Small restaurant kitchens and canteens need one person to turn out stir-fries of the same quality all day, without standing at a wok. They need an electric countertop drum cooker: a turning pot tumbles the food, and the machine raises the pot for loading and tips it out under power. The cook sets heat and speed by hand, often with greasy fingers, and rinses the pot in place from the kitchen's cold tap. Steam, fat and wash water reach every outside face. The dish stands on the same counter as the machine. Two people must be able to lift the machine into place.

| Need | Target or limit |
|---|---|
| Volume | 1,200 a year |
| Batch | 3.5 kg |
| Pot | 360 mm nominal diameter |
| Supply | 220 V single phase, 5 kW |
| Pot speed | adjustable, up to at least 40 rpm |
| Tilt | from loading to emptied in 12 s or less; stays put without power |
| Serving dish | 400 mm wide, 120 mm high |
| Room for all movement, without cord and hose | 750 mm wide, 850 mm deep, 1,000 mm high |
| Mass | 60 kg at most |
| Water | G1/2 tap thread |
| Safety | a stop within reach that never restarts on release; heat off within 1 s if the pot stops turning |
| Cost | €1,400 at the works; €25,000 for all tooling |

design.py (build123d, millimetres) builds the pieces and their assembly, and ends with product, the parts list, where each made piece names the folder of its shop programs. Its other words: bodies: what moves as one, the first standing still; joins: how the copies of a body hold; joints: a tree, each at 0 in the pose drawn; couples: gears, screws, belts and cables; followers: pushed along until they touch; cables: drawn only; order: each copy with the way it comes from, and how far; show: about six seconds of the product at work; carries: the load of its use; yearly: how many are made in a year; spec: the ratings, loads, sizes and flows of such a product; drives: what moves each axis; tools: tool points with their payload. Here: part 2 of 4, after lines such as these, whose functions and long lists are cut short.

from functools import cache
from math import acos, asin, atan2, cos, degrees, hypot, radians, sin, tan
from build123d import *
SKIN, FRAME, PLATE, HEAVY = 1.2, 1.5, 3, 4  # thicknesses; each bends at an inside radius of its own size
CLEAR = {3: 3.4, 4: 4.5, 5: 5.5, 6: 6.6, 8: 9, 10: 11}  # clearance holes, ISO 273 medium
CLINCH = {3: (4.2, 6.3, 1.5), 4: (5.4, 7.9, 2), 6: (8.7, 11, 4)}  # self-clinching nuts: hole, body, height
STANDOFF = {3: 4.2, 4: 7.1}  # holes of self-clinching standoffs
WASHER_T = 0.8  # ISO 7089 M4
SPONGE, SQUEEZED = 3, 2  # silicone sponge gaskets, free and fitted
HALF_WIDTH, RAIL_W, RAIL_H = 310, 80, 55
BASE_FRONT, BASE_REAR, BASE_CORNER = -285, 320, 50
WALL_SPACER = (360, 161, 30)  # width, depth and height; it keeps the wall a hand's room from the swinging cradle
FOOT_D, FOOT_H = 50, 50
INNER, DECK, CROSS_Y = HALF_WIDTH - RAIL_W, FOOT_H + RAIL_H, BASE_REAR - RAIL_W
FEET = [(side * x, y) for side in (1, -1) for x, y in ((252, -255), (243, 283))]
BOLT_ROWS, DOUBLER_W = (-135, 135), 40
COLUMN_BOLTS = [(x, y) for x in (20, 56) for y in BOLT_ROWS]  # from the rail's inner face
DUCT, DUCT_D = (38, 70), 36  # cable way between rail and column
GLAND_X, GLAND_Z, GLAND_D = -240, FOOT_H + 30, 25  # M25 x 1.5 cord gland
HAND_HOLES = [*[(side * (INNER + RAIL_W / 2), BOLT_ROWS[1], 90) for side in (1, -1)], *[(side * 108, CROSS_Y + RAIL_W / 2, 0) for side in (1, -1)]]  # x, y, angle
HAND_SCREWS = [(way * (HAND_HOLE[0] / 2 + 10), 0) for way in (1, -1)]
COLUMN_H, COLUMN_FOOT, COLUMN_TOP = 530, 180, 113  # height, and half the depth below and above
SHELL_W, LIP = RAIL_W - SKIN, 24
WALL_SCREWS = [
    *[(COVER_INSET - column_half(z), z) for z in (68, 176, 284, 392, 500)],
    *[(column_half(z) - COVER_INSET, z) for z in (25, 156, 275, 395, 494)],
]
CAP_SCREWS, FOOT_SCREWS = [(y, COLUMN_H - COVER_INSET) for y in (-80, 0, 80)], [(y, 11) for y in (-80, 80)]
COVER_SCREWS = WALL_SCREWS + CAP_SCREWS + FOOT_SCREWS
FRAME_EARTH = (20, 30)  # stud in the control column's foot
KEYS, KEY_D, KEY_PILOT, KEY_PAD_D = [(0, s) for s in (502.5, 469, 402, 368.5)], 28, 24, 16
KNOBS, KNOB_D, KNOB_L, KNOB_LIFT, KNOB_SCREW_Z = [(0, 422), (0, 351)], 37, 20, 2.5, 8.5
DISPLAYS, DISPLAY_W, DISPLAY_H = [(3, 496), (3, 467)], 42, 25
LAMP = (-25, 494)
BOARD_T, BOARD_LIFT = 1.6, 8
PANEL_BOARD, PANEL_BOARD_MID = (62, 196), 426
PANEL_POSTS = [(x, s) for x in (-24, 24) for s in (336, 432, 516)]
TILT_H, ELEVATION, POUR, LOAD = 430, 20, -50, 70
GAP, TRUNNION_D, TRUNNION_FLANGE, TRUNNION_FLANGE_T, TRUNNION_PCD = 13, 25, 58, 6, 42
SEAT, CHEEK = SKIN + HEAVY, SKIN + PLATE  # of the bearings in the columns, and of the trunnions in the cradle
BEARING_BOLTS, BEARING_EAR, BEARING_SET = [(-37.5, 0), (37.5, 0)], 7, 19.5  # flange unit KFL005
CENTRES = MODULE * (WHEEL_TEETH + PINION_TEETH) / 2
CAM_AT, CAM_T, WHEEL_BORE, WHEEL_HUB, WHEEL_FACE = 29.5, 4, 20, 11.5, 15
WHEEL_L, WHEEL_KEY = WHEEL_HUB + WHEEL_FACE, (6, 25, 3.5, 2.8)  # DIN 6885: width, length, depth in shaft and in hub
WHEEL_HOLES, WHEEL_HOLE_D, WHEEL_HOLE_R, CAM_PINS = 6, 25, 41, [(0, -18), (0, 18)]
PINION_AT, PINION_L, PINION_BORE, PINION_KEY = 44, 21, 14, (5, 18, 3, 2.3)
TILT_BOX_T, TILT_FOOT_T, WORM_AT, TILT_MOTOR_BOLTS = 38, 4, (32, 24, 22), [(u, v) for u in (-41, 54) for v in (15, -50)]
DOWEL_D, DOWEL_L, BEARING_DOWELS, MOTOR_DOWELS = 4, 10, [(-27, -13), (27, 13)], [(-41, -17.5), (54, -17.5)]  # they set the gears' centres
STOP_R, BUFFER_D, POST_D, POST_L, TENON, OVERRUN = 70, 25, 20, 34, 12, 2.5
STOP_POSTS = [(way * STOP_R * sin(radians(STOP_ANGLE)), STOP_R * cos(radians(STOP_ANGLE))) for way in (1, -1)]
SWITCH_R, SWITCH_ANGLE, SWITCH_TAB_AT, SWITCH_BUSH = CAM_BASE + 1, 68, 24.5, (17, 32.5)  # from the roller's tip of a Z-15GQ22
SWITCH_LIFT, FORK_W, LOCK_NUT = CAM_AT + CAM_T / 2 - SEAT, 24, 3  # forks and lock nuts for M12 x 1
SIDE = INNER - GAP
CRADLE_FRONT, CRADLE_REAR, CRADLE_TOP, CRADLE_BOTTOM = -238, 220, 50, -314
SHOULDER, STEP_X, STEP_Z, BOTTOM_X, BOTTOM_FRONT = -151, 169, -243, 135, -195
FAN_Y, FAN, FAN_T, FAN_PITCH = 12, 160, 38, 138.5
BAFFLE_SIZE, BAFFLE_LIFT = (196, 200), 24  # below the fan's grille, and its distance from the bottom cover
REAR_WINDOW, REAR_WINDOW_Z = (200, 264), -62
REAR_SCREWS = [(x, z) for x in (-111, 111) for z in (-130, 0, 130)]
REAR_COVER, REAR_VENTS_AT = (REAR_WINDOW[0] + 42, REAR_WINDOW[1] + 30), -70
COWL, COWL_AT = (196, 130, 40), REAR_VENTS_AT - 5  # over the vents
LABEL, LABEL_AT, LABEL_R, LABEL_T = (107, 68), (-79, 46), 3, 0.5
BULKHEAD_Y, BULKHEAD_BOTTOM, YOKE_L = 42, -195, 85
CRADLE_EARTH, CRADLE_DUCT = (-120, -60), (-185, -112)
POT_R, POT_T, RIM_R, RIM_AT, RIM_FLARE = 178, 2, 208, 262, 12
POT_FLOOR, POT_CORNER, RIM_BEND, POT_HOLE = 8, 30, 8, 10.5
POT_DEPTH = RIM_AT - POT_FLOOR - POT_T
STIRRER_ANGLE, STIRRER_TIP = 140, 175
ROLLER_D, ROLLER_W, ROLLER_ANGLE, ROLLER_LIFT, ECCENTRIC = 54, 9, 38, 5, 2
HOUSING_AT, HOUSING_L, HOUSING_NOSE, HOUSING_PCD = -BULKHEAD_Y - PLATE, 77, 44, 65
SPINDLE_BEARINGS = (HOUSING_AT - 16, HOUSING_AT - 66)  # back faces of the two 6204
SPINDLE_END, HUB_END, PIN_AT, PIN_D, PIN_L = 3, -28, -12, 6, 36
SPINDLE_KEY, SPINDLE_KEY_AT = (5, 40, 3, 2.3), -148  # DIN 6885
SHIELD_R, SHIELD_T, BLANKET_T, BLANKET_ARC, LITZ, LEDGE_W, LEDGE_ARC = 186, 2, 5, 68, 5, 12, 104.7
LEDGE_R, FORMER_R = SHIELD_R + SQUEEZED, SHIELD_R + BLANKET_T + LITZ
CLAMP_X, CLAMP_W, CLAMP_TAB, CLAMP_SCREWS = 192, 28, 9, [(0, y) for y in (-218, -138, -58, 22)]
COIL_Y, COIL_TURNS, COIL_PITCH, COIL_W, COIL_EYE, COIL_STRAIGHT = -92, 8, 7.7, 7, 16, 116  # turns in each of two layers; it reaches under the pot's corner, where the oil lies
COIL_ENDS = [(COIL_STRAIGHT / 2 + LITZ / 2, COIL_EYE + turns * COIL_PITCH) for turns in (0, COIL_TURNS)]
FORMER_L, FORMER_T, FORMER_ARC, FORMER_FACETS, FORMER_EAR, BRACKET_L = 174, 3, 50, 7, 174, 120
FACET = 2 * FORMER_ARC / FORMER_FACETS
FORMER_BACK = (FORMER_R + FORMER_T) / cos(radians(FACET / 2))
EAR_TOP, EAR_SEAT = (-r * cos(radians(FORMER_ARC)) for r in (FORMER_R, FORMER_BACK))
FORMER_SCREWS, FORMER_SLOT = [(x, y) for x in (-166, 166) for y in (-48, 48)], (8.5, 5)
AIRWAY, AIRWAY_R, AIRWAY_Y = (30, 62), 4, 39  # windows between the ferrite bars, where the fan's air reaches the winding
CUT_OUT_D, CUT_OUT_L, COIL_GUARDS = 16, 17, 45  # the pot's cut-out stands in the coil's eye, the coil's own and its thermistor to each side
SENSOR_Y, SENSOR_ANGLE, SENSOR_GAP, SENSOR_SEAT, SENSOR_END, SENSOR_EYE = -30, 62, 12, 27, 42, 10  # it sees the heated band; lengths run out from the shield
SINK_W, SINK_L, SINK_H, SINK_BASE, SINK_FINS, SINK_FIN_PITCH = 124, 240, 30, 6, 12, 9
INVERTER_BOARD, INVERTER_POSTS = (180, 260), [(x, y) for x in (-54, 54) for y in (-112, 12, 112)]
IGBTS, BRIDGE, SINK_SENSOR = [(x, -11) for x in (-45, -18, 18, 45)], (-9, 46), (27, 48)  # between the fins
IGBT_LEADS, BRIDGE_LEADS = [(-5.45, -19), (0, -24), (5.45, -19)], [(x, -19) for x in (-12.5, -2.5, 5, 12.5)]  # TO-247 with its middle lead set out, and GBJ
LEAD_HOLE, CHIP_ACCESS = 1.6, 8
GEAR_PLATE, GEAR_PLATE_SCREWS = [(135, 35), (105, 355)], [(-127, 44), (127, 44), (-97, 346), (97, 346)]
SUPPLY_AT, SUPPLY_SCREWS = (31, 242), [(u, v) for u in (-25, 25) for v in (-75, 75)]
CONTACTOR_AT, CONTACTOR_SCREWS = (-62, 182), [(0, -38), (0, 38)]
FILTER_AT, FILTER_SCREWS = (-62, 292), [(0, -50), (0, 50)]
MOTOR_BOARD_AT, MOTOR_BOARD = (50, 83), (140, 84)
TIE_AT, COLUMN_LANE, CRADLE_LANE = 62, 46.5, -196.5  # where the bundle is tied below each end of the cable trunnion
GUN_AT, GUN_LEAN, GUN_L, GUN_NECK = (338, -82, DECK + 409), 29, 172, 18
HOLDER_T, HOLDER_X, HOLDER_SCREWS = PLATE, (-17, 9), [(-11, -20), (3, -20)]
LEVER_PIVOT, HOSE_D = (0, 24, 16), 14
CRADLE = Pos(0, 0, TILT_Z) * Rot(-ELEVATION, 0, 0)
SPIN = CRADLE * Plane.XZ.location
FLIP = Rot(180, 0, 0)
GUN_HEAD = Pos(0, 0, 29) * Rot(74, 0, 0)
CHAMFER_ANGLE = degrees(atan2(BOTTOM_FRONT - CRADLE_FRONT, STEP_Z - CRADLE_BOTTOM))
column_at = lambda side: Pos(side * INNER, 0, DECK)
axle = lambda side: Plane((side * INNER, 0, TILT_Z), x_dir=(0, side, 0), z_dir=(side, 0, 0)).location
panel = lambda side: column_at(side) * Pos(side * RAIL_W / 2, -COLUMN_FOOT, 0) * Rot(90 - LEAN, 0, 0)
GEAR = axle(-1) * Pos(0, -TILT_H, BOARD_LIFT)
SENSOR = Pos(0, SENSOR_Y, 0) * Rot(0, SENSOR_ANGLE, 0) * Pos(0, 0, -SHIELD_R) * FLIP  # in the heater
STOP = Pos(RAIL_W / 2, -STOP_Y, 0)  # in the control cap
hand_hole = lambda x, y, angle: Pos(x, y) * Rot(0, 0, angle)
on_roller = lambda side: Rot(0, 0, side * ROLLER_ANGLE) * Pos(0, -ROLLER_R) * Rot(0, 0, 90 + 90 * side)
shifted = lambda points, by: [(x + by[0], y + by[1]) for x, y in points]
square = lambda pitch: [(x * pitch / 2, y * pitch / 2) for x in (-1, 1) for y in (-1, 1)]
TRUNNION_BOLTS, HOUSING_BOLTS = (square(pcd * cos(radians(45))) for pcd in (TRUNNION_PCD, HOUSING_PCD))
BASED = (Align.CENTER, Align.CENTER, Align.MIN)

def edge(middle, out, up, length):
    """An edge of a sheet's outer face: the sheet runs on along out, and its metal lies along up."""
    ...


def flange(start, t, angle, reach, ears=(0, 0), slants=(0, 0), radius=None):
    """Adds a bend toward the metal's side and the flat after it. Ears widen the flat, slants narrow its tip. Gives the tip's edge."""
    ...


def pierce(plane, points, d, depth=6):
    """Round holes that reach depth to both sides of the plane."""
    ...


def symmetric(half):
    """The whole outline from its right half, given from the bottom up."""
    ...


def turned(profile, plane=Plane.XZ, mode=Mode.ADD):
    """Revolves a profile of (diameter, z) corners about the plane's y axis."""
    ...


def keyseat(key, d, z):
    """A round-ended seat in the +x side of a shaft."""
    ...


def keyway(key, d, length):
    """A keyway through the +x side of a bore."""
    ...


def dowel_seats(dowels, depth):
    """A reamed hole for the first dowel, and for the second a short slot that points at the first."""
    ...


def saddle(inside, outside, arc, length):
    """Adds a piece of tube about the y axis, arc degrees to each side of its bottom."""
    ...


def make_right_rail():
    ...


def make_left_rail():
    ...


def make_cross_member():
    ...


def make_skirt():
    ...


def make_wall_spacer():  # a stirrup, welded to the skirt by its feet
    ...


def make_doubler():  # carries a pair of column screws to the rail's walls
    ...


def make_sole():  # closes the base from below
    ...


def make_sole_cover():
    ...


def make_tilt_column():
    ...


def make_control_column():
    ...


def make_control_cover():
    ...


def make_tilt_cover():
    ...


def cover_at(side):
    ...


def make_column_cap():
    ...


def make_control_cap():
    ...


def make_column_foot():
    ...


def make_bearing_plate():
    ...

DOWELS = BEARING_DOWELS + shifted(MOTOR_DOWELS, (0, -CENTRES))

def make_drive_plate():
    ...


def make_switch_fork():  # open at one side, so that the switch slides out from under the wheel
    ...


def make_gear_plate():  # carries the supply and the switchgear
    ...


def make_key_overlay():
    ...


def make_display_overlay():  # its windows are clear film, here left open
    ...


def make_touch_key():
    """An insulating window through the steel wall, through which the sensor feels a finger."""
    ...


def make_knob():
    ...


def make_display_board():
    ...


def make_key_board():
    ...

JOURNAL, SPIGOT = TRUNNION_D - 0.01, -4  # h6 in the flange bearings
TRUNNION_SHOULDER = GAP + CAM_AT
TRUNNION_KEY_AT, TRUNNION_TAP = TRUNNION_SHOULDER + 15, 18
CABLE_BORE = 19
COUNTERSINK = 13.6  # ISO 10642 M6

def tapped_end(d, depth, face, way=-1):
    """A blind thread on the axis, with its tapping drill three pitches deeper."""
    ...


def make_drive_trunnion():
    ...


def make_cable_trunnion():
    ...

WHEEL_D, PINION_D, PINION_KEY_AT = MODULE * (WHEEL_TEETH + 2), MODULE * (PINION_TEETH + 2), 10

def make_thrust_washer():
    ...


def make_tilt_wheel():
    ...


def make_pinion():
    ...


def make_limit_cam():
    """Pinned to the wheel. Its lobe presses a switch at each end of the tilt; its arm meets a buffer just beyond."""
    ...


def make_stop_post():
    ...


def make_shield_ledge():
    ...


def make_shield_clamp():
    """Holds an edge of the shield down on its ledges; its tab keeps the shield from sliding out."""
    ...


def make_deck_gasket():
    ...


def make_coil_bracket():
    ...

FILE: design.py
def make_vent_cowl():
    """Shuts the vents off from above and from the sides. Its mouth points below level at every tilt."""
    t, (width, height, depth) = SKIN, COWL
    with BuildPart() as cowl:
        with BuildSketch():
            with Locations((0, -t)):
                Rectangle(width - 4 * t, height - 2 * t)
        extrude(amount=t)
        for side in (1, -1):
            flange(edge((side * (width / 2 - 2 * t), -t, 0), (side, 0, 0), (0, 0, 1), height - 2 * t), t, 90, depth - 2 * t, ears=(t - 0.2, 0)[::side])
        flange(edge((0, height / 2 - 2 * t, 0), (0, 1, 0), (0, 0, 1), width - 4 * t), t, 90, depth - 2 * t, ears=(2 * t, 2 * t))
    return cowl.part


def make_rear_gasket():
    with BuildPart() as gasket:
        with BuildSketch():
            RectangleRounded(*REAR_COVER, 5)
            RectangleRounded(*REAR_WINDOW, 10, mode=Mode.SUBTRACT)
        extrude(amount=SPONGE)
        pierce(Plane.XY, REAR_SCREWS, CLEAR[4])
    return gasket.part


def make_warning_label():
    with BuildPart() as label:
        with BuildSketch():
            RectangleRounded(*LABEL, LABEL_R)
        extrude(amount=LABEL_T)
    return label.part


# ---------------------------------------------------------------- heater, all

def former_section():
    """A round face for the coil, with flats behind it for the ferrite bars and an ear at each side."""
    at = lambda r, angle: (r * sin(radians(angle)), -r * cos(radians(angle)))
    facets = [at(FORMER_BACK, -FORMER_ARC + k * FACET) for k in range(FORMER_FACETS + 1)]
    with BuildSketch(Plane.XZ) as section:
        with BuildLine():
            ThreePointArc(at(FORMER_R, -FORMER_ARC), at(FORMER_R, 0), at(FORMER_R, FORMER_ARC))
            Polyline(at(FORMER_R, -FORMER_ARC), (-FORMER_EAR, EAR_TOP), (-FORMER_EAR, EAR_SEAT), *facets, (FORMER_EAR, EAR_SEAT), (FORMER_EAR, EAR_TOP), at(FORMER_R, FORMER_ARC))
        make_face()
        fillet([v for v in section.vertices() if abs(v.Y - EAR_SEAT) < 0.01 and abs(v.X) < FORMER_EAR - 1], 1.5)
    return section.sketch


def make_coil_former():
    with BuildPart() as former:
        extrude(former_section(), FORMER_L / 2, both=True)
        with BuildSketch(Plane.XY.offset(EAR_TOP + 1)):  # draft on the rim
            RectangleRounded(2 * FORMER_EAR, FORMER_L, 6)
        extrude(amount=-FORMER_R, taper=1, mode=Mode.INTERSECT)
        with BuildSketch(Plane.XY.offset(EAR_TOP)):  # slots, for the spread of the welded cradle
            with Locations(*FORMER_SCREWS):
                SlotOverall(*FORMER_SLOT)
        extrude(amount=EAR_SEAT - EAR_TOP, mode=Mode.SUBTRACT)
        with BuildSketch(Plane.XY.offset(-FORMER_BACK)):  # two airways on each corner between the flats
            for angle in (radians(k * FACET - FORMER_ARC) for k in range(1, FORMER_FACETS)):
                with Locations((FORMER_BACK * sin(angle), 0)), GridLocations(0, 2 * AIRWAY_Y, 1, 2):
                    RectangleRounded(AIRWAY[0] * cos(angle), AIRWAY[1], AIRWAY_R)
        extrude(amount=FORMER_BACK + EAR_SEAT, taper=1, mode=Mode.SUBTRACT)
        pierce(Plane.XY.offset(-FORMER_R), COIL_ENDS, 7, depth=20)  # for the coil's leads
        pierce(Plane.XY.offset(-FORMER_R), [(0, 0)], CUT_OUT_D + 0.2)
    return former.part


def sink_outline():
    """The extrusion's section: fins hang from the base, and a foot at each side takes the fan's screws."""
    under, fins = SINK_H - SINK_BASE, []
    for k in range(SINK_FINS // 2):
        x = (k + 0.5) * SINK_FIN_PITCH
        fins += [(x - 1.5, under), (x - 1, 2), (x + 1, 2), (x + 1.5, under)]
    leg, toe = SINK_W / 2 - 4, FAN / 2 - 2
    return symmetric([*fins, (leg, under), (leg, 0), (toe, 0), (toe, SINK_BASE), (SINK_W / 2, SINK_BASE), (SINK_W / 2, SINK_H)])


SINK_TAPS = [*INVERTER_POSTS, *IGBTS, BRIDGE, SINK_SENSOR]


def make_heat_sink():
    with BuildPart() as sink:
        with BuildSketch(Plane.XZ):
            Polygon(*sink_outline(), align=None)
        extrude(amount=SINK_L / 2, both=True)
        pierce(Plane.XY, square(FAN_PITCH), 4, depth=SINK_BASE)
        pierce(Plane.XY.offset(SINK_H), SINK_TAPS, 3, depth=SINK_BASE)
    return sink.part


# ---------------------------------------------------------------- pot and spin drive

def pot_line(out):
    """The pot's inside, or a face that lies out further out: floor, corner, wall, bend and rim."""
    flare, knee = radians(RIM_FLARE), POT_R + RIM_BEND
    rim = (RIM_R - knee + RIM_BEND * sin(flare)) / cos(flare)
    top = POT_DEPTH - rim * sin(flare) - RIM_BEND * cos(flare)
    with BuildLine() as line:
        Line((POT_HOLE / 2, -out), (POT_R - POT_CORNER, -out))
        CenterArc((POT_R - POT_CORNER, POT_CORNER), POT_CORNER + out, -90, 90)
        Line((POT_R + out, POT_CORNER), (POT_R + out, top))
        bend = CenterArc((knee, top), RIM_BEND - out, 180, RIM_FLARE - 90)
        PolarLine(bend @ 1, rim, RIM_FLARE)
    return line.wire()


def make_pot():
    inside, outside = pot_line(0), pot_line(POT_T)
    with BuildPart() as pot:
        with BuildSketch(Plane.XZ):
            with BuildLine():
                add([inside, outside])
                Line(inside @ 0, outside @ 0)
                Line(inside @ 1, outside @ 1)
            make_face()
        revolve(axis=Axis.Z)
    return pot.part


def make_stirrer():
    """A toothed blade along the pot's wall and floor, which lifts the food."""
    flat, heel, teeth = POT_R - POT_CORNER, Vector(POT_R - 52, 34), 4
    toe = Vector(POT_R - 16, STIRRER_TIP - POT_FLOOR - POT_T)
    step = (heel - toe) / teeth
    comb = [point for k in range(teeth) for point in (toe + step * k, toe + step * (k + 0.7) + Vector(6, 0))]
    with BuildPart() as stirrer:
        with BuildSketch() as blade:
            with BuildLine():
                RadiusArc((flat, 0), (POT_R, POT_CORNER), -POT_CORNER)
                Line((POT_R, POT_CORNER), (POT_R, toe.Y + 4))
                FilletPolyline((POT_R, toe.Y + 4), *comb, heel, (95, 18), (45, 10), (40, 0), radius=4)
                Line((40, 0), (flat, 0))
            make_face()
        extrude(amount=PLATE)
    return stirrer.part


HUB_D, HUB_BORE, HUB_MOUTH, HUB_CONE, HUB_SEAT = 38, 18, 30, 10, SPINDLE_END + 2  # its cone lifts the sagging pot onto the spindle
HUB_SLOT, SLOT_W, SLOT_FLARE = PIN_AT + 5, PIN_D + 1, 4  # the slot clears the spring pin's free ends
POT_HUB = [(HUB_MOUTH, HUB_END), (HUB_D, HUB_END, 0.5), (HUB_D, POT_FLOOR - 4), (58, POT_FLOOR - 4, 0.5), (58, POT_FLOOR), (POT_HOLE, POT_FLOOR), (POT_HOLE, HUB_SEAT),
           (HUB_BORE, HUB_SEAT), (HUB_BORE, HUB_END + HUB_CONE)]


def make_pot_hub():
    with BuildPart() as hub:
        turned(POT_HUB)
        with BuildSketch(Plane.YZ):  # the spindle's cross pin drives in this slot
            Polygon(*symmetric([(SLOT_W / 2 + SLOT_FLARE, HUB_END), (SLOT_W / 2, HUB_END + SLOT_FLARE), (SLOT_W / 2, HUB_SLOT)]), align=None)
        extrude(amount=HUB_D, both=True, mode=Mode.SUBTRACT)
    return hub.part


STUB_END, STUB_RELIEF, NOSE_D = POT_FLOOR + POT_T + 14, SPINDLE_END + 4, 15
FRONT_SEAT, REAR_SEAT = SPINDLE_BEARINGS
BEARING_SEAT, TAIL_D, SEAL_TRACK = 20.01, 13.98, 19.9  # k6 in the 6204, g6 in the gearbox; the front bearing slips over the seals' track
SPINDLE = [(0, -176), (TAIL_D, -176, 1), (TAIL_D, REAR_SEAT - 1.5), (BEARING_SEAT, REAR_SEAT - 1.5, 0.8), (BEARING_SEAT, REAR_SEAT + 14), (24.5, REAR_SEAT + 14, 0.3),
           (24.5, FRONT_SEAT, 0.3), (BEARING_SEAT, FRONT_SEAT), (BEARING_SEAT, FRONT_SEAT + 14), (SEAL_TRACK, FRONT_SEAT + 15), (SEAL_TRACK, HUB_END),
           (HUB_BORE - 0.05, HUB_END + 3), (HUB_BORE - 0.05, SPINDLE_END - 3), (NOSE_D, SPINDLE_END), (10, SPINDLE_END), (10, STUB_END - 3.5), (6, STUB_END), (0, STUB_END)]
RELIEF_D = 7.7  # DIN 76 for M10


def make_spindle():
    with BuildPart() as spindle:
        turned(SPINDLE)
        turned([(RELIEF_D, SPINDLE_END), (12, SPINDLE_END), (12, STUB_RELIEF), (RELIEF_D, STUB_RELIEF)], mode=Mode.SUBTRACT)
        keyseat(SPINDLE_KEY, 14, SPINDLE_KEY_AT)
        pierce(Plane.YZ, [(0, PIN_AT)], PIN_D, depth=HUB_BORE)
    return spindle.part


HOUSING_D, HOUSING_WAIST, HOUSING_FLANGE, NOSE_L, BEARING_BORE = 78, 56, 12, 9, 47.01  # H7: the outer rings slide in, and have 0.2 of end play for the warm spindle
CLIP_GROOVE = (49.5, REAR_SEAT - HOUSING_AT - 2.05, REAR_SEAT - HOUSING_AT - 0.2)  # DIN 472, 47 x 1.75
FACE_GROOVE = (53, 3, 1.5)  # mean diameter, width and depth, for a 51 x 2 O-ring against the bulkhead
SPINDLE_HOUSING = [(55, -HOUSING_L, 0.3), (HOUSING_D, -HOUSING_L, 0.5), (HOUSING_D, 0, 0.5), (HOUSING_NOSE, 0), (HOUSING_NOSE, NOSE_L, 1), (35, NOSE_L, 0.7), (35, 2), (30, 2),
                   (30, 0), (40, 0), (40, -2), (BEARING_BORE, -2), (BEARING_BORE, 3 - HOUSING_L, 1), (55, 3 - HOUSING_L)]


def make_spindle_housing():  # seats for a 20 x 35 x 7 seal, two 6204 and the gearbox's 55 spigot
    (groove_d, groove_from, groove_to), (ring_d, ring_w, ring_depth) = CLIP_GROOVE, FACE_GROOVE
    with BuildPart() as housing:
        turned(SPINDLE_HOUSING)
        turned([(d, z) for d, z in zip((HOUSING_WAIST, 90, 90, HOUSING_WAIST), (HOUSING_FLANGE - HOUSING_L,) * 2 + (-HOUSING_FLANGE,) * 2)], mode=Mode.SUBTRACT)
        turned([(0, groove_from), (groove_d, groove_from), (groove_d, groove_to), (0, groove_to)], mode=Mode.SUBTRACT)
        turned([(ring_d + way * ring_w, z) for way, z in ((-1, 0), (1, 0), (1, -ring_depth), (-1, -ring_depth))], mode=Mode.SUBTRACT)
        pierce(Plane.XY, HOUSING_BOLTS, CLEAR[6], depth=HOUSING_L)
    return housing.part


CAP_D, CAP_L, CAP_TAP, RING_ROOM = 38, 27, 17, 1.6
POT_NUT = [(0, RING_ROOM), (30, RING_ROOM), (30, 0), (CAP_D, 0, 0.5), (CAP_D, CAP_L - 6), (CAP_D - 16, CAP_L), (0, CAP_L)]


def make_pot_nut():  # knurled; its recess squeezes a 26 x 2 O-ring
    with BuildPart() as nut:
        turned(POT_NUT)
        tapped_end(10, CAP_TAP - RING_ROOM, RING_ROOM, way=1)
    return nut.part


BOSS_D, BOSS_L, BOSS_FACE = 18, 10, 0.5
ROLLER_BEARING, ROLLER_BORE, ROLLER_BACK, ROLLER_GROOVE = 5, 23.9, -3, (25.2, -1.3, 0)  # a 6802 between a lip and a DIN 472 clip
ROLLER_FRONT, BUSH_END, BUSH_FLATS, BUSH_SINK = ROLLER_BACK + ROLLER_W, BOSS_FACE - ROLLER_LIFT, 17, (11, 6.5)
BUSH_TOP = ROLLER_FRONT + 6
ROLLER = [(ROLLER_BORE, ROLLER_BACK, 0.4), (ROLLER_D, ROLLER_BACK, 0.8), (ROLLER_D, ROLLER_FRONT, 1.5), (22, ROLLER_FRONT), (22, ROLLER_BEARING), (ROLLER_BORE, ROLLER_BEARING)]
ROLLER_BUSH = [(0, BUSH_END), (15.01, BUSH_END, 0.5), (15.01, ROLLER_BEARING), (19, ROLLER_BEARING), (19, BUSH_TOP, 0.3), (0, BUSH_TOP)]
ROLLER_BOSS = [(0, -FRAME - BOSS_L), (22, -FRAME - BOSS_L, 0.5), (22, -FRAME), (BOSS_D, -FRAME), (BOSS_D, BOSS_FACE, 0.3), (0, BOSS_FACE)]


def make_roller():
    groove_d, groove_from, groove_to = ROLLER_GROOVE
    with BuildPart() as roller:
        turned(ROLLER)
        turned([(0, groove_from), (groove_d, groove_from), (groove_d, groove_to), (0, groove_to)], mode=Mode.SUBTRACT)
    return roller.part


def make_roller_bush():
    """An eccentric: a spanner on its flats sets the roller to a disc of the pot's size on the spindle, while a key tightens the sunk screw."""
    with BuildPart() as bush:
        turned(ROLLER_BUSH)
        Box(ROLLER_D, BUSH_FLATS, ROLLER_D, mode=Mode.INTERSECT)
        with Locations((ECCENTRIC, 0, BUSH_TOP)):
            CounterBoreHole(CLEAR[6] / 2, BUSH_SINK[0] / 2, BUSH_SINK[1])
    return bush.part


def make_roller_boss():
    with BuildPart() as boss:
        turned(ROLLER_BOSS)
        pierce(Plane.XY, [(0, 0)], 6, depth=2 * BOSS_L)
    return boss.part


# ---------------------------------------------------------------- standard parts

HEADS = {  # head diameter, height, and the key or recess
    "ISO7045": {3: (5.6, 2.4, 3), 4: (8, 3.1, 4.4)},
    "ISO7380": {6: (10.5, 3.3, 4)},
    "ISO4762": {5: (8.5, 5, 4), 6: (10, 6, 5), 8: (13, 8, 6)},
    "ISO10642": {6: (13.44, 3.72, 4)},
    "ISO4026": {4: (4, 0, 2), 5: (5, 0, 2.5)},
}


def hexagon(flats, z, height, mode=Mode.ADD):
    with BuildSketch(Plane.XY.offset(z)) as outline:
        RegularPolygon(flats / 2, 6, major_radius=False)
    extrude(outline.sketch, height, mode=mode)


@cache
def make_screw(standard, d, length):
    head, high, key = HEADS[standard][d]
    top, crown = {
        "ISO7045": (high, [(d, 0), (head, 0), (head, 0.45 * high), (0.85 * head, 0.8 * high), (0.6 * head, high)]),
        "ISO7380": (high, [(d, 0), (head, 0), (head, 0.15 * high), (0.9 * head, 0.4 * high), (0.7 * head, 0.75 * high), (0.47 * head, high)]),
        "ISO4762": (high, [(d, 0), (head, 0), (head, high, 0.5)]),
        "ISO10642": (0, [(d, -high), (head, 0)]),
        "ISO4026": (0, [(d, 0)]),
    }[standard]
    with BuildPart() as screw:
        turned([(0, -length), (d, -length, 0.1 * d), *crown, (0, top)])
        if standard == "ISO7045":
            with Locations((0, 0, top)):
                Box(key, key / 5, high, mode=Mode.SUBTRACT)
                Box(key / 5, key, high, mode=Mode.SUBTRACT)
        else:
            hexagon(key, top, -0.35 * d, Mode.SUBTRACT)
    return screw.part


@cache
def make_nut(d, flats, height, collar=0):
    with BuildPart() as nut:
        hexagon(flats, 0, height)
        if collar:
            Cylinder(0.46 * flats, height + collar, align=BASED)
        Hole(d / 2)
    return nut.part


@cache
def make_ring(bore, outside, length, lead=0):
    """A washer, spacer, standoff, sleeve or bearing ring, on z = 0."""
    ease = (lead,) if lead else ()
    with BuildPart() as ring:
        turned([(bore, 0, *ease), (outside, 0, *ease), (outside, length, *ease), (bore, length, *ease)])
    return ring.part


def make_outer_ring(inner, shield, outside, width):
    """A ball bearing's outer ring, with its balls and shields."""
    with BuildPart() as ring:
        turned([(inner + 0.1, 0.3), (shield, 0.3), (shield, 0), (outside, 0, 0.3), (outside, width, 0.3), (shield, width), (shield, width - 0.3), (inner + 0.1, width - 0.3)])
    return ring.part


@cache
def make_clinch_nut(d):
    hole, body, height = CLINCH[d]
    with BuildPart() as nut:
        turned([(d, -0.9), (hole, -0.9), (hole, 0), (body, 0), (body, height), (d, height)])
    return nut.part


@cache
def make_pin(d, length, lead=0.6):
    with BuildPart() as pin:
        turned([(0, 0), (d, 0, lead), (d, length, lead), (0, length)])
    return pin.part


@cache
def make_rod(d, length):
    with BuildPart() as rod:
        turned([(0, -length), (d, -length, 0.1 * d), (d, 0), (0, 0)])
    return rod.part


@cache
def make_spring_pin(length):
    """ISO 8752, as driven into its hole; free it is 0.5 larger."""
    with BuildPart() as pin:
        turned([(PIN_D - 2.4, 0), (PIN_D, 0, 0.6), (PIN_D, length, 0.6), (PIN_D - 2.4, length)])
        Box(PIN_D, 0.5, length, align=(Align.MIN, Align.CENTER, Align.MIN), mode=Mode.SUBTRACT)
    return pin.part


@cache
def make_block(length, width, height):
    with BuildPart() as block:
        Box(length, width, height, align=BASED)
    return block.part


def make_key(key):
    """A DIN 6885 A key, lying along z with its underside on x = 0."""
    with BuildPart() as part:
        with BuildSketch(Plane.YZ):
            SlotOverall(key[1], key[0], rotation=90)
        extrude(amount=key[0])
    return part.part


def make_o_ring(bore, cord=2):
    with BuildPart() as ring:
        Torus((bore + cord) / 2, cord / 2)
    return ring.part


def make_circlip(groove, width, t):
    with BuildPart() as clip:
        turned([(groove - 2 * width, 0), (groove, 0), (groove, t), (groove - 2 * width, t)])
        Box(groove, groove / 4, 2 * t, align=(Align.MIN, Align.CENTER, Align.CENTER), mode=Mode.SUBTRACT)
    return clip.part


def make_liner():  # keeps the twisting cables off the trunnion's steel
    with BuildPart() as liner:
        turned([(17, SPIGOT - 1.5, 0.4), (CABLE_BORE - 0.1, SPIGOT - 1.5, 0.3), (CABLE_BORE - 0.1, TRUNNION_SHOULDER), (24, TRUNNION_SHOULDER), (24, TRUNNION_SHOULDER + 1.5), (17, TRUNNION_SHOULDER + 1.5, 1)])
    return liner.part


def make_lip_seal():
    with BuildPart() as seal:
        turned([(21, 0), (35.15, 0, 0.5), (35.15, 7), (21, 7), (19.5, 5.5), (22, 4), (19.7, 2)])
    return seal.part


def make_v_ring():
    with BuildPart() as ring:
        turned([(19.2, 2.5), (24, 2.5), (28, 0), (29, 0.6), (25, 3), (28, 3), (26, 6), (19.2, 6)])
    return ring.part


def make_grommet():
    with BuildPart() as grommet:
        turned([(DUCT_D - 4, -7), (DUCT_D, -7, 0.5), (DUCT_D, 0), (DUCT_D + 5, 0), (DUCT_D + 5, 2, 0.8), (DUCT_D - 4, 2, 1)])
    return grommet.part


def make_cable_tie(lift):
    """A tie on an adhesive standoff; the bundle passes along y, lift above the wall."""
    with BuildPart() as tie:
        Box(19, 19, 2, align=BASED)
        Cylinder(3.5, lift - 6.5, align=BASED)
        with BuildSketch(Plane.XZ):
            with Locations((0, lift + 0.5)):
                RectangleRounded(15.4, 14.8, 3.2)
                RectangleRounded(13, 12.4, 2, mode=Mode.SUBTRACT)
        extrude(amount=2.4, both=True)
    return tie.part


def make_gland():
    with BuildPart() as gland:
        turned([(0, -8), (GLAND_D, -8, 0.8), (GLAND_D, 0), (GLAND_D, 10), (30, 10), (30, 22), (20, 28), (0, 28)])
        hexagon(30, 0, 5)
        hexagon(30, 10, 8)
        Hole(6.6)
    return gland.part


def make_mains_plug():  # IEC 60309, 32 A
    with BuildPart() as plug:
        turned([(0, 0), (24, 0, 2), (28, 20), (48, 40), (48, 110, 1), (43, 110), (43, 75), (0, 75)])
        with Locations((0, 0, 75)), PolarLocations(12.5, 3):
            Cylinder(3, 30, align=BASED)
    return plug.part


def make_foot():
    with BuildPart() as foot:
        turned([(0, -FOOT_H), (FOOT_D - 5, -FOOT_H, 1.5), (FOOT_D, 12 - FOOT_H), (FOOT_D, -20), (FOOT_D - 4, 0), (10, 0), (10, 15, 1), (0, 15)])
        with BuildSketch(Plane.XY.offset(-FOOT_H)):  # flats for levelling
            Circle(FOOT_D)
            RegularPolygon(FOOT_D / 2 - 2.5, 6, major_radius=False, mode=Mode.SUBTRACT)
        extrude(amount=22, mode=Mode.SUBTRACT)
    return foot.part


# ---------------------------------------------------------------- bought units

def make_flange_housing():
    with BuildPart() as housing:
        with BuildSketch():
            slope = acos((30 - 10) / BEARING_BOLTS[1][0])
            Circle(30)
            with Locations(*BEARING_BOLTS):
                Circle(10)
            big, small = (30 * cos(slope), 30 * sin(slope)), (BEARING_BOLTS[1][0] + 10 * cos(slope), 10 * sin(slope))
            Polygon(*symmetric([(big[0], -big[1]), (small[0], -small[1]), small, big]), align=None)
        extrude(amount=BEARING_EAR)
        turned([(0, 0), (52, 0), (52, 16, 1.5), (0, 16)])
        Hole(17)
        pierce(Plane.XY, BEARING_BOLTS, 10, depth=BEARING_EAR)
        dowel_seats(BEARING_DOWELS, BEARING_EAR)  # cut from a jig in its bore
    return housing.part


def make_flange_insert():
    with BuildPart() as insert:
        turned([(TRUNNION_D, 1.5, 0.8), (33.9, 1.5), (33.9, 23, 0.5), (TRUNNION_D, 23, 0.8)])
        with BuildSketch(Plane.YZ):
            with Locations((0, BEARING_SET)):
                Circle(2.5)
        extrude(amount=TRUNNION_D, mode=Mode.SUBTRACT)
    return insert.part


def make_tilt_gearmotor():
    worm = Plane(WORM_AT, x_dir=(1, 0, 0), z_dir=(0, 0, 1))
    with BuildPart() as motor:
        with BuildSketch():
            with Locations((0, -17)):
                RectangleRounded(64, 94, 8)
        extrude(amount=TILT_BOX_T)
        with BuildSketch():
            with Locations((6.5, -17.5)):
                RectangleRounded(113, 83, 9)
        extrude(amount=TILT_FOOT_T)
        turned([(0, 0), (26, 0, 2), (26, -92), (45, -92), (45, -192, 3), (16, -192), (16, -196), (0, -196)], worm)
        pierce(Plane.XY, TILT_MOTOR_BOLTS, CLEAR[6])
        dowel_seats(MOTOR_DOWELS, DOWEL_L - HEAVY)  # cut from a jig on its shaft
        pierce(Plane.XY.offset(TILT_BOX_T), [(0, 0)], 18.1, depth=TILT_BOX_T - 6)
    return motor.part


def make_tilt_output():
    shoulder = PINION_AT - SEAT
    with BuildPart() as shaft:
        turned([(0, 6.1), (18, 6.1), (18, shoulder), (PINION_BORE - 0.02, shoulder), (PINION_BORE - 0.02, shoulder + PINION_L - 0.5, 0.5), (0, shoulder + PINION_L - 0.5)])
        keyseat(PINION_KEY, PINION_BORE, shoulder + PINION_KEY_AT)
        tapped_end(5, 13, shoulder + PINION_L - 0.5)
    return shaft.part


def make_spin_gearmotor():  # size 30 worm box: spigot 55, four M6 on 65
    worm = Plane((30, 40, -29), x_dir=(1, 0, 0), z_dir=(0, 0, 1))
    with BuildPart() as motor:
        with BuildSketch():
            with Locations((6, 0)):
                RectangleRounded(92, 80, 10)
        extrude(amount=-58)
        Cylinder(27.47, 2.5, align=BASED)
        turned([(0, 0), (40, 0), (40, -88), (76, -88), (76, -95), (64, -95), (64, -210, 4), (44, -210), (44, -225, 2), (0, -225)], worm)
        pierce(Plane.XY, HOUSING_BOLTS, 6, depth=13)
        turned([(0, 3), (25.1, 3), (25.1, -19.9), (50.2, -19.9), (50.2, -38.1), (25.1, -38.1), (25.1, -60), (0, -60)], mode=Mode.SUBTRACT)
    return motor.part


def make_spin_output():  # the worm wheel's hollow shaft
    with BuildPart() as shaft:
        turned([(14, -60.5, 0.5), (25, -60.5), (25, -38), (50, -38), (50, -20), (25, -20), (25, 2.5), (14, 2.5, 0.5)])
        keyway(SPINDLE_KEY, 14, 61)
    return shaft.part


def make_limit_switch():
    tip, root = SWITCH_BUSH
    with BuildPart() as switch:
        turned([(9.1, tip), (12, tip, 0.5), (12, root), (9.1, root)])
        with BuildSketch(Plane.XZ):
            with Locations((0, root)):
                RectangleRounded(49.2, 24.2, 2, align=(Align.CENTER, Align.MIN))
        extrude(amount=17.45 / 2, both=True)
        with Locations((0, 0, root + 24.2)), GridLocations(17, 0, 3, 1):  # screw terminals
            Cylinder(3.5, 3, align=BASED)
    return switch.part


def make_plunger():
    with BuildPart() as plunger:
        turned([(0, 5), (9, 5, 1), (9, 26), (0, 26)])
        with Locations((0, 0, 12.7 / 2)):
            Cylinder(12.7 / 2, 3.8, rotation=(90, 0, 0))
    return plunger.part


def make_coil():  # one flat litz wire, bank-wound two high as a racetrack; the layers are drawn as one
    with BuildPart() as coil:
        with BuildSketch(Plane.XY.offset(-FORMER_R - 1)):
            for k in range(2 * COIL_TURNS):
                way, radius = -(-1) ** k, COIL_EYE + k * COIL_PITCH / 2
                middle = k % 2 * COIL_PITCH / 2
                add(half_turn(way, radius, middle))
        extrude(amount=FORMER_R / 2)
        add(make_saddle(FORMER_R - LITZ, FORMER_R, FORMER_ARC + 5, FORMER_L + 10), mode=Mode.INTERSECT)
    return coil.part


def half_turn(way, radius, middle):
    """A straight run of the coil and the bend that follows it."""
    end = way * COIL_STRAIGHT / 2
    sides = [[(-end, middle - way * r), (end, middle - way * r), (end + way * r, middle), (end, middle + way * r)] for r in (radius - COIL_W / 2, radius + COIL_W / 2)]
    with BuildSketch() as run:
        with BuildLine():
            for start, *bend in sides:
                Line(start, bend[0])
                ThreePointArc(*bend)
            Line(sides[0][0], sides[1][0])
            Line(sides[0][-1], sides[1][-1])
        make_face()
    return run.sketch


def make_saddle(inside, outside, arc, length):
    with BuildPart() as sheet:
        saddle(inside, outside, arc, length)
    return sheet.part


def make_blanket():
    with BuildPart() as blanket:
        saddle(SHIELD_R, SHIELD_R + BLANKET_T, BLANKET_ARC, FORMER_L)
        pierce(Plane.XY.offset(-SHIELD_R), [(0, 0)], CUT_OUT_D + 0.2)
        pierce(Plane(SENSOR), [(0, 0)], SENSOR_EYE + 2)
    return blanket.part


def make_coil_shield():
    with BuildPart() as shield:
        with Locations((0, (CRADLE_FRONT + BULKHEAD_Y) / 2 - COIL_Y, 0)):
            add(make_saddle(SHIELD_R - SHIELD_T, SHIELD_R, 90 + degrees(asin(CRADLE_TOP / SHIELD_R)), BULKHEAD_Y - CRADLE_FRONT))
        pierce(Plane(SENSOR), [(0, 0)], SENSOR_EYE + 0.1)
    return shield.part


def make_fan():
    with BuildPart() as fan:
        with BuildSketch():
            RectangleRounded(FAN, FAN, 8)
            Circle(FAN / 2 - 3, mode=Mode.SUBTRACT)
        extrude(amount=FAN_T)
        with Locations((0, 0, FAN_T - 4)):
            Cylinder(30, 4, align=BASED)
            Box(FAN - 2, 6, 4, align=BASED)
            Box(6, FAN - 2, 4, align=BASED)
        with Locations((0, 0, 8)):
            Cylinder(4, FAN_T - 8, align=BASED)
        pierce(Plane.XY, square(FAN_PITCH), 4.5, depth=FAN_T)
    return fan.part


def make_impeller():
    with BuildPart() as impeller:
        turned([(0, 4), (60, 4, 3), (60, FAN_T - 4.5), (8.1, FAN_T - 4.5), (8.1, 7.9), (0, 7.9)])
        with Locations((0, 0, 18)), PolarLocations(50, 7):
            Box(46, 34, 1.5, rotation=(38, 0, 0))
    return impeller.part


def make_power_chip(width, length, leads):
    """A TO-247 transistor or GBJ bridge on its insulating pad, with its leads bent up to the board."""
    with BuildPart() as chip:
        with Locations((0, 6 - length / 2, 0)):
            Box(width, length, 5, align=BASED)
        for x, y in leads:
            with Locations((x, y, 2.2)):
                Box(1.2, 8 - length - y, 0.6, align=(Align.CENTER, Align.MIN, Align.MIN))
                Cylinder(LEAD_HOLE / 2 - 0.03, BOARD_LIFT, align=BASED)
        pierce(Plane.XY, [(0, 0)], 3.4)
    return chip.part


def make_lug(d, length=18):
    with BuildPart() as lug:
        Cylinder(d, 1, align=BASED)
        Box(length, d + 1, 1, align=(Align.MIN, Align.CENTER, Align.MIN))
        with Locations((length - 7, 0, 0)):
            Box(7, d + 1, d, align=(Align.MIN, Align.CENTER, Align.MIN))
        Hole(d / 2 + 0.15)
    return lug.part

def make_pot_sensor():
    with BuildPart() as sensor:
        turned([(0, SENSOR_GAP + 1), (8, SENSOR_GAP + 1), (8, SENSOR_GAP), (12, SENSOR_GAP), (12, SENSOR_END, 0.8), (0, SENSOR_END)])
    return sensor.part


def make_device(size, screws):
    """A contactor, filter or terminal block: a case on a flange, with its terminals on top."""
    reach = [max(side, 2 * max(p[k] for p in screws) + 10) for k, side in enumerate(size[:2])]
    with BuildPart() as device:
        with BuildSketch():
            RectangleRounded(*reach, 3)
        extrude(amount=2)
        with BuildSketch():
            RectangleRounded(*size[:2], 2)
        extrude(amount=size[2])
        with Locations((0, 0, size[2])), GridLocations(size[0] / 3, size[1] - 14, 3, 2):
            Cylinder(4, 8, mode=Mode.SUBTRACT)
        pierce(Plane.XY, screws, CLEAR[4])
    return device.part


def make_supply():
    with BuildPart() as supply:
        Box(115, 215, 30, align=BASED)
        with Locations((0, -215 / 2, 20)):
            Box(115, 30, 10, align=BASED, mode=Mode.SUBTRACT)
        with Locations((0, 10, 30)), GridLocations(9, 55, 11, 3):
            Box(4, 44, 2, mode=Mode.SUBTRACT)
        pierce(Plane.XY, SUPPLY_SCREWS, 4, depth=6)
    return supply.part


def make_breaker():
    with BuildPart() as breaker:
        Box(30, 50, 3, align=BASED)
        with Locations((0, 0, -40)):
            Box(24.8, 44.8, 40, align=BASED)
        with BuildSketch(Plane.YZ):  # a sprung catch at each end
            for side in SIDES:
                Polygon(*[(side * y, z) for y, z in ((20.4, -18), (21.4, -18), (21.4, -SKIN), (22.4, -SKIN), (22.4, 0), (20.4, 0))][::side], align=None)
        extrude(amount=13, both=True, mode=Mode.SUBTRACT)
        with BuildSketch(Plane.YZ):
            for side in SIDES:
                Polygon(*[(side * y, z) for y, z in ((22, -6), (22.4, -6), (23.1, -SKIN), (22, -SKIN))][::side], align=None)
        extrude(amount=8, both=True)
        with Locations((0, 0, 4)):
            Box(18, 30, 6, rotation=(12, 0, 0))
    return breaker.part


def make_stop_button():
    with BuildPart() as button:
        turned([(0, -46), (18, -46), (18, -14), (22, -14), (22, 0), (29, 0), (29, 8), (20, 8), (20, 18), (40, 18), (40, 25), (28, 30), (0, 31)])
    return button.part


def make_display():
    with BuildPart() as display:
        Box(DISPLAY_W, DISPLAY_H, BOARD_LIFT, align=BASED)
        with BuildSketch(Plane.XY.offset(BOARD_LIFT)):  # seven segments to a digit
            with GridLocations(13, 0, 3, 1):
                with GridLocations(0, 8, 1, 3):
                    Rectangle(5.5, 1.4)
                with GridLocations(7.6, 8, 2, 2):
                    Rectangle(1.4, 6.2)
        extrude(amount=-0.4, mode=Mode.SUBTRACT)
    return display.part


def make_lamp():
    with BuildPart() as lamp:
        turned([(0, 0), (5.8, 0), (5.8, 1), (5, 1), (5, 7.5), (3.5, 9.3), (0, 10)])
    return lamp.part


def make_encoder():
    with BuildPart() as encoder:
        Box(12, 12, 6.5, align=BASED)
        Cylinder(3.5, 13.5, align=BASED)
        pierce(Plane.XY.offset(13.5), [(0, 0)], 6.05, depth=11)
    return encoder.part


def make_encoder_shaft():
    with BuildPart() as shaft:
        turned([(0, 3), (5.97, 3), (5.97, 23, 0.5), (0, 23)])
        with Locations((1.5, 0, 16)):
            Box(3, 6, 8, align=(Align.MIN, Align.CENTER, Align.MIN), mode=Mode.SUBTRACT)
    return shaft.part


def make_gun():
    """Hangs by its neck, between two collars that are coned toward it; the handle ends in a tapered stub for the hose."""
    under = -HOLDER_T - 0.2
    with BuildPart() as gun:
        with BuildSketch(Plane.XZ):
            with BuildLine():
                Spline((11, -9), (13.3, -50), (13.6, -90), (12.6, -120))
                Polyline((12.6, -120), (12, -120), (12, -122), (12.6, -122), (12, -150), (9.5, -158), (8, -GUN_L), (0, -GUN_L), (0, 24), (10, 24),
                         (10, 6), (13, 4.5), (13, 2.5), (10.5, 0), (GUN_NECK / 2, 0), (GUN_NECK / 2, under), (10.5, under), (12.5, under - 2), (12.5, under - 3), (11, -9))
            make_face()
        revolve(axis=Axis.Z)
        turned([(0, -30), (25, -30, 3), (25, 12), (24, 12.5), (25.5, 13), (25.5, 46, 0.8), (21, 46), (21, 43), (0, 43)], Plane(GUN_HEAD * Plane.XZ.location))
        with Locations(Pos(LEVER_PIVOT) * Rot(0, 90, 0)):
            Cylinder(2, 18)
    return gun.part


def make_gun_rose():
    with BuildPart() as rose:
        Cylinder(10.5, 2, align=BASED)
        with PolarLocations(6.5, 10):
            Hole(0.6)
    return rose.part


def make_gun_lever():
    with BuildPart() as lever:
        with BuildSketch(Plane.YZ):
            Circle(3.6)
            Polygon((-1, 0), (5, -42), (8, -42), (3.5, 0), align=None)
        extrude(amount=6, both=True)
        with Locations(Rot(0, 90, 0)):
            Cylinder(2.05, 20, mode=Mode.SUBTRACT)
    return lever.part


def make_hose_union():  # G1/2, for the kitchen's tap
    with BuildPart() as union:
        turned([(9, 0), (17, 0), (17, 20), (23, 20), (23, 36), (20.96, 36), (20.96, 25), (9, 25)])
        hexagon(24, 21, 14)
        pierce(Plane.XY.offset(36), [(0, 0)], 20.96, depth=11)
        Hole(4.5)
    return union.part


# ---------------------------------------------------------------- assembly

def grid(frame, points, z=0.0, flip=False):
    """A place at each point of the frame's plane, z above it."""
    return [frame * Pos(x, y, z) * (FLIP if flip else Location()) for x, y in points]


SIDES = (1, -1)
BOTTOM = CRADLE * Pos(0, FAN_Y, CRADLE_BOTTOM)
BAFFLE = BOTTOM * Pos(0, 0, -SKIN - BAFFLE_LIFT - SKIN)
SINK = BOTTOM * Pos(0, 0, FAN_T)
SINK_TOP = SINK * Pos(0, 0, SINK_H)
INVERTER = SINK_TOP * Pos(0, 0, BOARD_LIFT)
HEATER = CRADLE * Pos(0, COIL_Y, 0)
REAR = SPIN * Pos(0, REAR_WINDOW_Z, -CRADLE_REAR)
CHAMFER = CRADLE * Pos(0, CRADLE_FRONT, STEP_Z) * Rot(90 + CHAMFER_ANGLE, 0, 0)
GEARBOX = SPIN * Pos(0, 0, HOUSING_AT - HOUSING_L)
TILT_MOTOR = axle(1) * Pos(0, -CENTRES, 0)
WHEEL = axle(1) * Rot(0, 0, 90 - ELEVATION)
MOTOR_BOARD_PLACE = GEAR * Pos(*MOTOR_BOARD_AT, BOARD_LIFT)
GLAND = Plane((GLAND_X, BASE_REAR, GLAND_Z), z_dir=(0, 1, 0)).location
PLUG = Plane((GLAND_X - 70, BASE_REAR + 110, 24), x_dir=(0, 1, 0), z_dir=(-1, 0, 0)).location
UNION = Plane((352, 325, 12), x_dir=(1, 0, 0), z_dir=(0, 1, 0)).location
SET_SCREW_ANGLE = -45
upright = lambda side: column_at(side) * Rot(0, 0, 90 - 90 * side)
behind_lip = lambda side, points, t: grid(column_at(side) * Plane.YZ.location, points, side * (SHELL_W - t), side > 0)
trunnion_at = lambda side: axle(side) * Pos(0, 0, -GAP) * Rot(0, 0, 90 - side * ELEVATION)
insert_at = lambda side: axle(side) * Pos(0, 0, SEAT) * Rot(0, 0, SET_SCREW_ANGLE)
board_at = lambda side: panel(side) * Pos(0, PANEL_BOARD_MID, -BOARD_LIFT) * Rot(0, 180, 0)
switch_at = lambda way: axle(1) * Rot(0, 0, way * SWITCH_ANGLE) * Pos(0, -SWITCH_R, SEAT + SWITCH_LIFT) * Rot(90, 0, 0)
facet_at = lambda k, y: HEATER * Rot(0, k * FACET, 0) * Pos(0, y, -FORMER_R - FORMER_T) * FLIP
knob_at = lambda k: panel(-1) * Pos(*KNOBS[k], 0) * Rot(0, 0, 180)
roller_at = lambda side: SPIN * on_roller(side) * Pos(0, 0, ROLLER_LIFT - CRADLE_FRONT)
clamp_at = lambda side: CRADLE * Pos(side * CLAMP_X, 0, CRADLE_TOP + SQUEEZED + FRAME)
SOLE_COVERS = [Pos(0, 0, FOOT_H) * hand_hole(*place) for place in HAND_HOLES]
STOP_BUTTON = upright(-1) * Pos(0, 0, COLUMN_H) * STOP
LEDGES = [CRADLE * Pos(0, y, 0) for y in (CRADLE_FRONT + FRAME + LEDGE_W / 2, BULKHEAD_Y - LEDGE_W / 2)]
EARS = grid(HEATER, FORMER_SCREWS[:2], EAR_TOP + FRAME) + grid(HEATER, FORMER_SCREWS[2:], EAR_TOP)
EARTHS = [upright(-1) * Pos(*FRAME_EARTH, PLATE) * Rot(0, 0, 180), SPIN * Pos(*CRADLE_EARTH, HOUSING_AT) * FLIP]
FILTER, CONTACTOR, TERMINALS = (55, 85, 40), (52, 62, 54), (54, 36, 30)

if __name__ == "__main__":
    pan3, pan4, long4 = make_screw("ISO7045", 3, 6), make_screw("ISO7045", 4, 6), make_screw("ISO7045", 4, 8)
    clinch4, clinch6, lock_nut, doubler, fork, bush = make_clinch_nut(4), make_clinch_nut(6), make_nut(12, 17, LOCK_NUT), make_doubler(), make_switch_fork(), make_roller_bush()
    standoff, foot, touch_key, knob, encoder, encoder_shaft = make_ring(3, 4.2, BOARD_LIFT), make_foot(), make_touch_key(), make_knob(), make_encoder(), make_encoder_shaft()
    column_foot, sole_cover, clamp, deck_gasket, washer4 = make_column_foot(), make_sole_cover(), make_shield_clamp(), make_deck_gasket(), make_ring(4.3, 9, WASHER_T)
    flange_housing, flange_insert, thrust_washer = make_flange_housing(), make_flange_insert(), make_thrust_washer()
    stop_post, limit_switch, plunger, ledge, bracket = make_stop_post(), make_limit_switch(), make_plunger(), make_shield_ledge(), make_coil_bracket()
    roller, boss, display, grommet, igbt, lug = make_roller(), make_roller_boss(), make_display(), make_grommet(), make_power_chip(16, 21, IGBT_LEADS), make_lug(5)
    assembly = Compound(children=[
        column_at(1) * make_right_rail(),  # Right rail-1
        column_at(-1) * make_left_rail(),  # Left rail-1
        *[upright(side) * Pos(0, y, -FRAME - HEAVY) * doubler for side in SIDES for y in BOLT_ROWS],  # Doubler
        Pos(0, CROSS_Y, DECK) * make_cross_member(),  # Cross member-1
        Pos(0, BASE_REAR, FOOT_H + RAIL_H / 2) * make_skirt(),  # Skirt-1
        Pos(0, 0, FOOT_H) * make_sole(),  # Sole-1
        Pos(0, BASE_REAR + WALL_SPACER[1], FOOT_H + RAIL_H / 2) * make_wall_spacer(),  # Wall spacer-1
        *[place * Pos(0, 0, -SKIN) * sole_cover for place in SOLE_COVERS],  # Sole cover
        *[place * clinch4 for cover in SOLE_COVERS for place in grid(cover, HAND_SCREWS, FRAME)],  # Sole nut
        *[place * pan4 for cover in SOLE_COVERS for place in grid(cover, HAND_SCREWS, -SKIN, True)],  # Sole screw
        *[place * make_nut(10, 16, 8.4) for place in grid(Location(), FEET, FOOT_H + FRAME)],  # Weld nut
        *[place * foot for place in grid(Location(), FEET, FOOT_H)],  # Foot
        GLAND * Pos(0, 0, -FRAME) * FLIP * make_nut(GLAND_D, 30, 4),  # Gland nut-1
        GLAND * make_gland(),  # Cord gland-1
        PLUG * make_mains_plug(),  # Mains plug-1

        column_at(1) * make_tilt_column(),  # Tilt column-1
        column_at(-1) * make_control_column(),  # Control column-1
        cover_at(1) * make_tilt_cover(),  # Tilt cover-1
        cover_at(-1) * make_control_cover(),  # Control cover-1
        upright(1) * Pos(0, 0, COLUMN_H) * make_column_cap(),  # Column cap-1
        upright(-1) * Pos(0, 0, COLUMN_H) * make_control_cap(),  # Control cap-1
        *[upright(side) * column_foot for side in SIDES],  # Column foot
        *[place * clinch4 for side in SIDES for place in behind_lip(side, WALL_SCREWS, SKIN)],  # Wall nut
        *[place * clinch4 for side in SIDES for place in behind_lip(side, CAP_SCREWS, SKIN)],  # Cap nut
        *[place * clinch4 for side in SIDES for place in behind_lip(side, FOOT_SCREWS, PLATE)],  # Foot nut
        *[place * pan4 for place in grid(cover_at(1), COVER_SCREWS, SKIN) + grid(cover_at(-1), COVER_SCREWS, 0, True)],  # Cover screw
        *[place * clinch6 for side in SIDES for place in grid(upright(side), COLUMN_BOLTS, PLATE)],  # Column nut
        *[place * make_screw("ISO7380", 6, 14) for side in SIDES for place in grid(upright(side), COLUMN_BOLTS, -FRAME - HEAVY, True)],  # Column screw
        *[column_at(side) * Pos(side * DUCT[0], DUCT[1], PLATE) * grommet for side in SIDES],  # Grommet

        axle(1) * Pos(0, 0, SKIN) * make_drive_plate(),  # Drive plate-1
        *[place * make_pin(DOWEL_D, DOWEL_L, 0.4) for place in grid(axle(1), DOWELS, SKIN)],  # Dowel
        axle(-1) * Pos(0, 0, SKIN) * make_bearing_plate(),  # Bearing plate-1
        *[axle(side) * Pos(0, 0, SEAT) * flange_housing for side in SIDES],  # Flange bearing
        *[insert_at(side) * flange_insert for side in SIDES],  # Flange bearing ring
        *[insert_at(side) * Pos(JOURNAL / 2 + 5, 0, BEARING_SET) * Rot(0, 90, 0) * make_screw("ISO4026", 5, 5) for side in SIDES],  # Bearing set screw
        *[place * make_rod(8, 25) for side in SIDES for place in grid(axle(side), BEARING_BOLTS, 0, True)],  # Bearing stud
        *[place * make_ring(8.4, 16, 1.6) for side in SIDES for place in grid(axle(side), BEARING_BOLTS, SEAT + BEARING_EAR)],  # Bearing washer
        *[place * make_nut(8, 13, 6.8, 2.4) for side in SIDES for place in grid(axle(side), BEARING_BOLTS, SEAT + BEARING_EAR + 1.6)],  # Bearing nut
        trunnion_at(1) * make_drive_trunnion(),  # Drive trunnion-1
        trunnion_at(-1) * make_cable_trunnion(),  # Cable trunnion-1
        trunnion_at(-1) * make_liner(),  # Liner-1
        *[place * make_screw("ISO10642", 6, 16) for side in SIDES for place in grid(trunnion_at(side), TRUNNION_BOLTS, TRUNNION_FLANGE_T - (COUNTERSINK - 13.44) / 2)],  # Trunnion screw
        *[place * clinch6 for side in SIDES for place in grid(trunnion_at(side), TRUNNION_BOLTS, -CHEEK, True)],  # Trunnion nut
        *[trunnion_at(side) * Pos(0, 0, TRUNNION_FLANGE_T) * thrust_washer for side in SIDES],  # Thrust washer

        TILT_MOTOR * Pos(0, 0, SEAT) * make_tilt_gearmotor(),  # Tilt gearmotor-1
        TILT_MOTOR * Pos(0, 0, SEAT) * make_tilt_output(),  # Tilt output-1
        *[place * make_rod(6, 18) for place in grid(TILT_MOTOR, TILT_MOTOR_BOLTS, 0, True)],  # Gearmotor stud
        *[place * make_nut(6, 10, 5.2, 1.8) for place in grid(TILT_MOTOR, TILT_MOTOR_BOLTS, SEAT + TILT_FOOT_T)],  # Gearmotor nut
        TILT_MOTOR * Pos(PINION_BORE / 2 - PINION_KEY[2], 0, PINION_AT + PINION_KEY_AT) * make_key(PINION_KEY),  # Pinion key-1
        TILT_MOTOR * Pos(0, 0, PINION_AT) * make_pinion(),  # Pinion-1
        TILT_MOTOR * Pos(0, 0, PINION_AT + PINION_L) * make_ring(5.3, 20, 1.5),  # Pinion washer-1
        TILT_MOTOR * Pos(0, 0, PINION_AT + PINION_L + 1.5) * make_screw("ISO4762", 5, 12),  # Pinion screw-1
        trunnion_at(1) * Pos(WHEEL_BORE / 2 - WHEEL_KEY[2], 0, TRUNNION_KEY_AT) * make_key(WHEEL_KEY),  # Wheel key-1
        WHEEL * Pos(0, 0, CAM_AT) * make_limit_cam(),  # Limit cam-1
        WHEEL * Pos(0, 0, CAM_AT + CAM_T) * make_tilt_wheel(),  # Tilt wheel-1
        *[place * make_spring_pin(16) for place in grid(WHEEL, CAM_PINS, CAM_AT)],  # Cam pin
        WHEEL * Pos(0, 0, CAM_AT + CAM_T + WHEEL_L) * make_ring(8.4, 30, 4),  # Wheel washer-1
        WHEEL * Pos(0, 0, CAM_AT + CAM_T + WHEEL_L + 4) * make_screw("ISO4762", 8, 20),  # Wheel screw-1
        *[place * stop_post for place in grid(axle(1), STOP_POSTS, SEAT)],  # Stop post
        *[place * make_ring(POST_D - 0.6, BUFFER_D, 12) for place in grid(axle(1), STOP_POSTS, CAM_AT + CAM_T / 2 - 6)],  # Buffer
        *[switch_at(way) * Pos(0, 0, SWITCH_TAB_AT) * Rot(0, 90 - 90 * way, 0) * Pos(0, 0, -HEAVY / 2) * fork for way in SIDES],  # Switch fork
        *[switch_at(way) * limit_switch for way in SIDES],  # Limit switch
        *[switch_at(way) * plunger for way in SIDES],  # Switch plunger
        *[switch_at(way) * Pos(0, 0, SWITCH_TAB_AT + z) * lock_nut for way in SIDES for z in (-HEAVY / 2 - LOCK_NUT, HEAVY / 2)],  # Switch nut

        panel(1) * make_key_overlay(),  # Key overlay-1
        panel(-1) * make_display_overlay(),  # Display overlay-1
        *[place * touch_key for place in grid(panel(1), KEYS)],  # Touch key
        *[place * make_pin(KEY_PAD_D, BOARD_LIFT - SKIN) for place in grid(panel(1), KEYS, -BOARD_LIFT)],  # Key pad
        board_at(1) * make_key_board(),  # Key board-1
        board_at(-1) * make_display_board(),  # Display board-1
        *[place * standoff for side in SIDES for place in grid(panel(side), PANEL_POSTS, 0, True)],  # Board standoff
        *[place * pan3 for side in SIDES for place in grid(panel(side), PANEL_POSTS, -BOARD_LIFT - BOARD_T, True)],  # Board screw
        *[place * display for place in grid(panel(-1), DISPLAYS, -BOARD_LIFT)],  # Display
        panel(-1) * Pos(*LAMP, -BOARD_LIFT) * make_lamp(),  # Lamp-1
        *[knob_at(k) * Pos(0, 0, -BOARD_LIFT) * encoder for k in (0, 1)],  # Encoder
        *[knob_at(k) * Pos(0, 0, -BOARD_LIFT) * encoder_shaft for k in (0, 1)],  # Encoder shaft
        *[knob_at(k) * Pos(0, 0, KNOB_LIFT) * knob for k in (0, 1)],  # Knob
        *[knob_at(k) * Pos(1.5 + 16, 0, KNOB_LIFT + KNOB_SCREW_Z) * Rot(0, 90, 0) * make_screw("ISO4026", 4, 16) for k in (0, 1)],  # Knob screw

        axle(-1) * Pos(0, -TIE_AT, SEAT) * make_cable_tie(COLUMN_LANE + BOARD_LIFT - SEAT),  # Column tie-1
        CRADLE * Plane.YZ.offset(CHEEK - SIDE).location * Pos(0, -TIE_AT, 0) * make_cable_tie(SIDE - CHEEK + CRADLE_LANE),  # Cradle tie-1
        GEAR * make_gear_plate(),  # Gear plate-1
        *[place * make_ring(4, STANDOFF[4], BOARD_LIFT) for place in grid(GEAR, GEAR_PLATE_SCREWS, -BOARD_LIFT)],  # Plate standoff
        *[place * long4 for place in grid(GEAR, GEAR_PLATE_SCREWS, FRAME)],  # Plate screw
        GEAR * Pos(*SUPPLY_AT, FRAME) * make_supply(),  # Power supply-1
        *[place * pan4 for place in grid(GEAR, shifted(SUPPLY_SCREWS, SUPPLY_AT), 0, True)],  # Supply screw
        GEAR * Pos(*CONTACTOR_AT, FRAME) * make_device(CONTACTOR, CONTACTOR_SCREWS),  # Contactor-1
        GEAR * Pos(*FILTER_AT, FRAME) * make_device(FILTER, FILTER_SCREWS),  # Mains filter-1
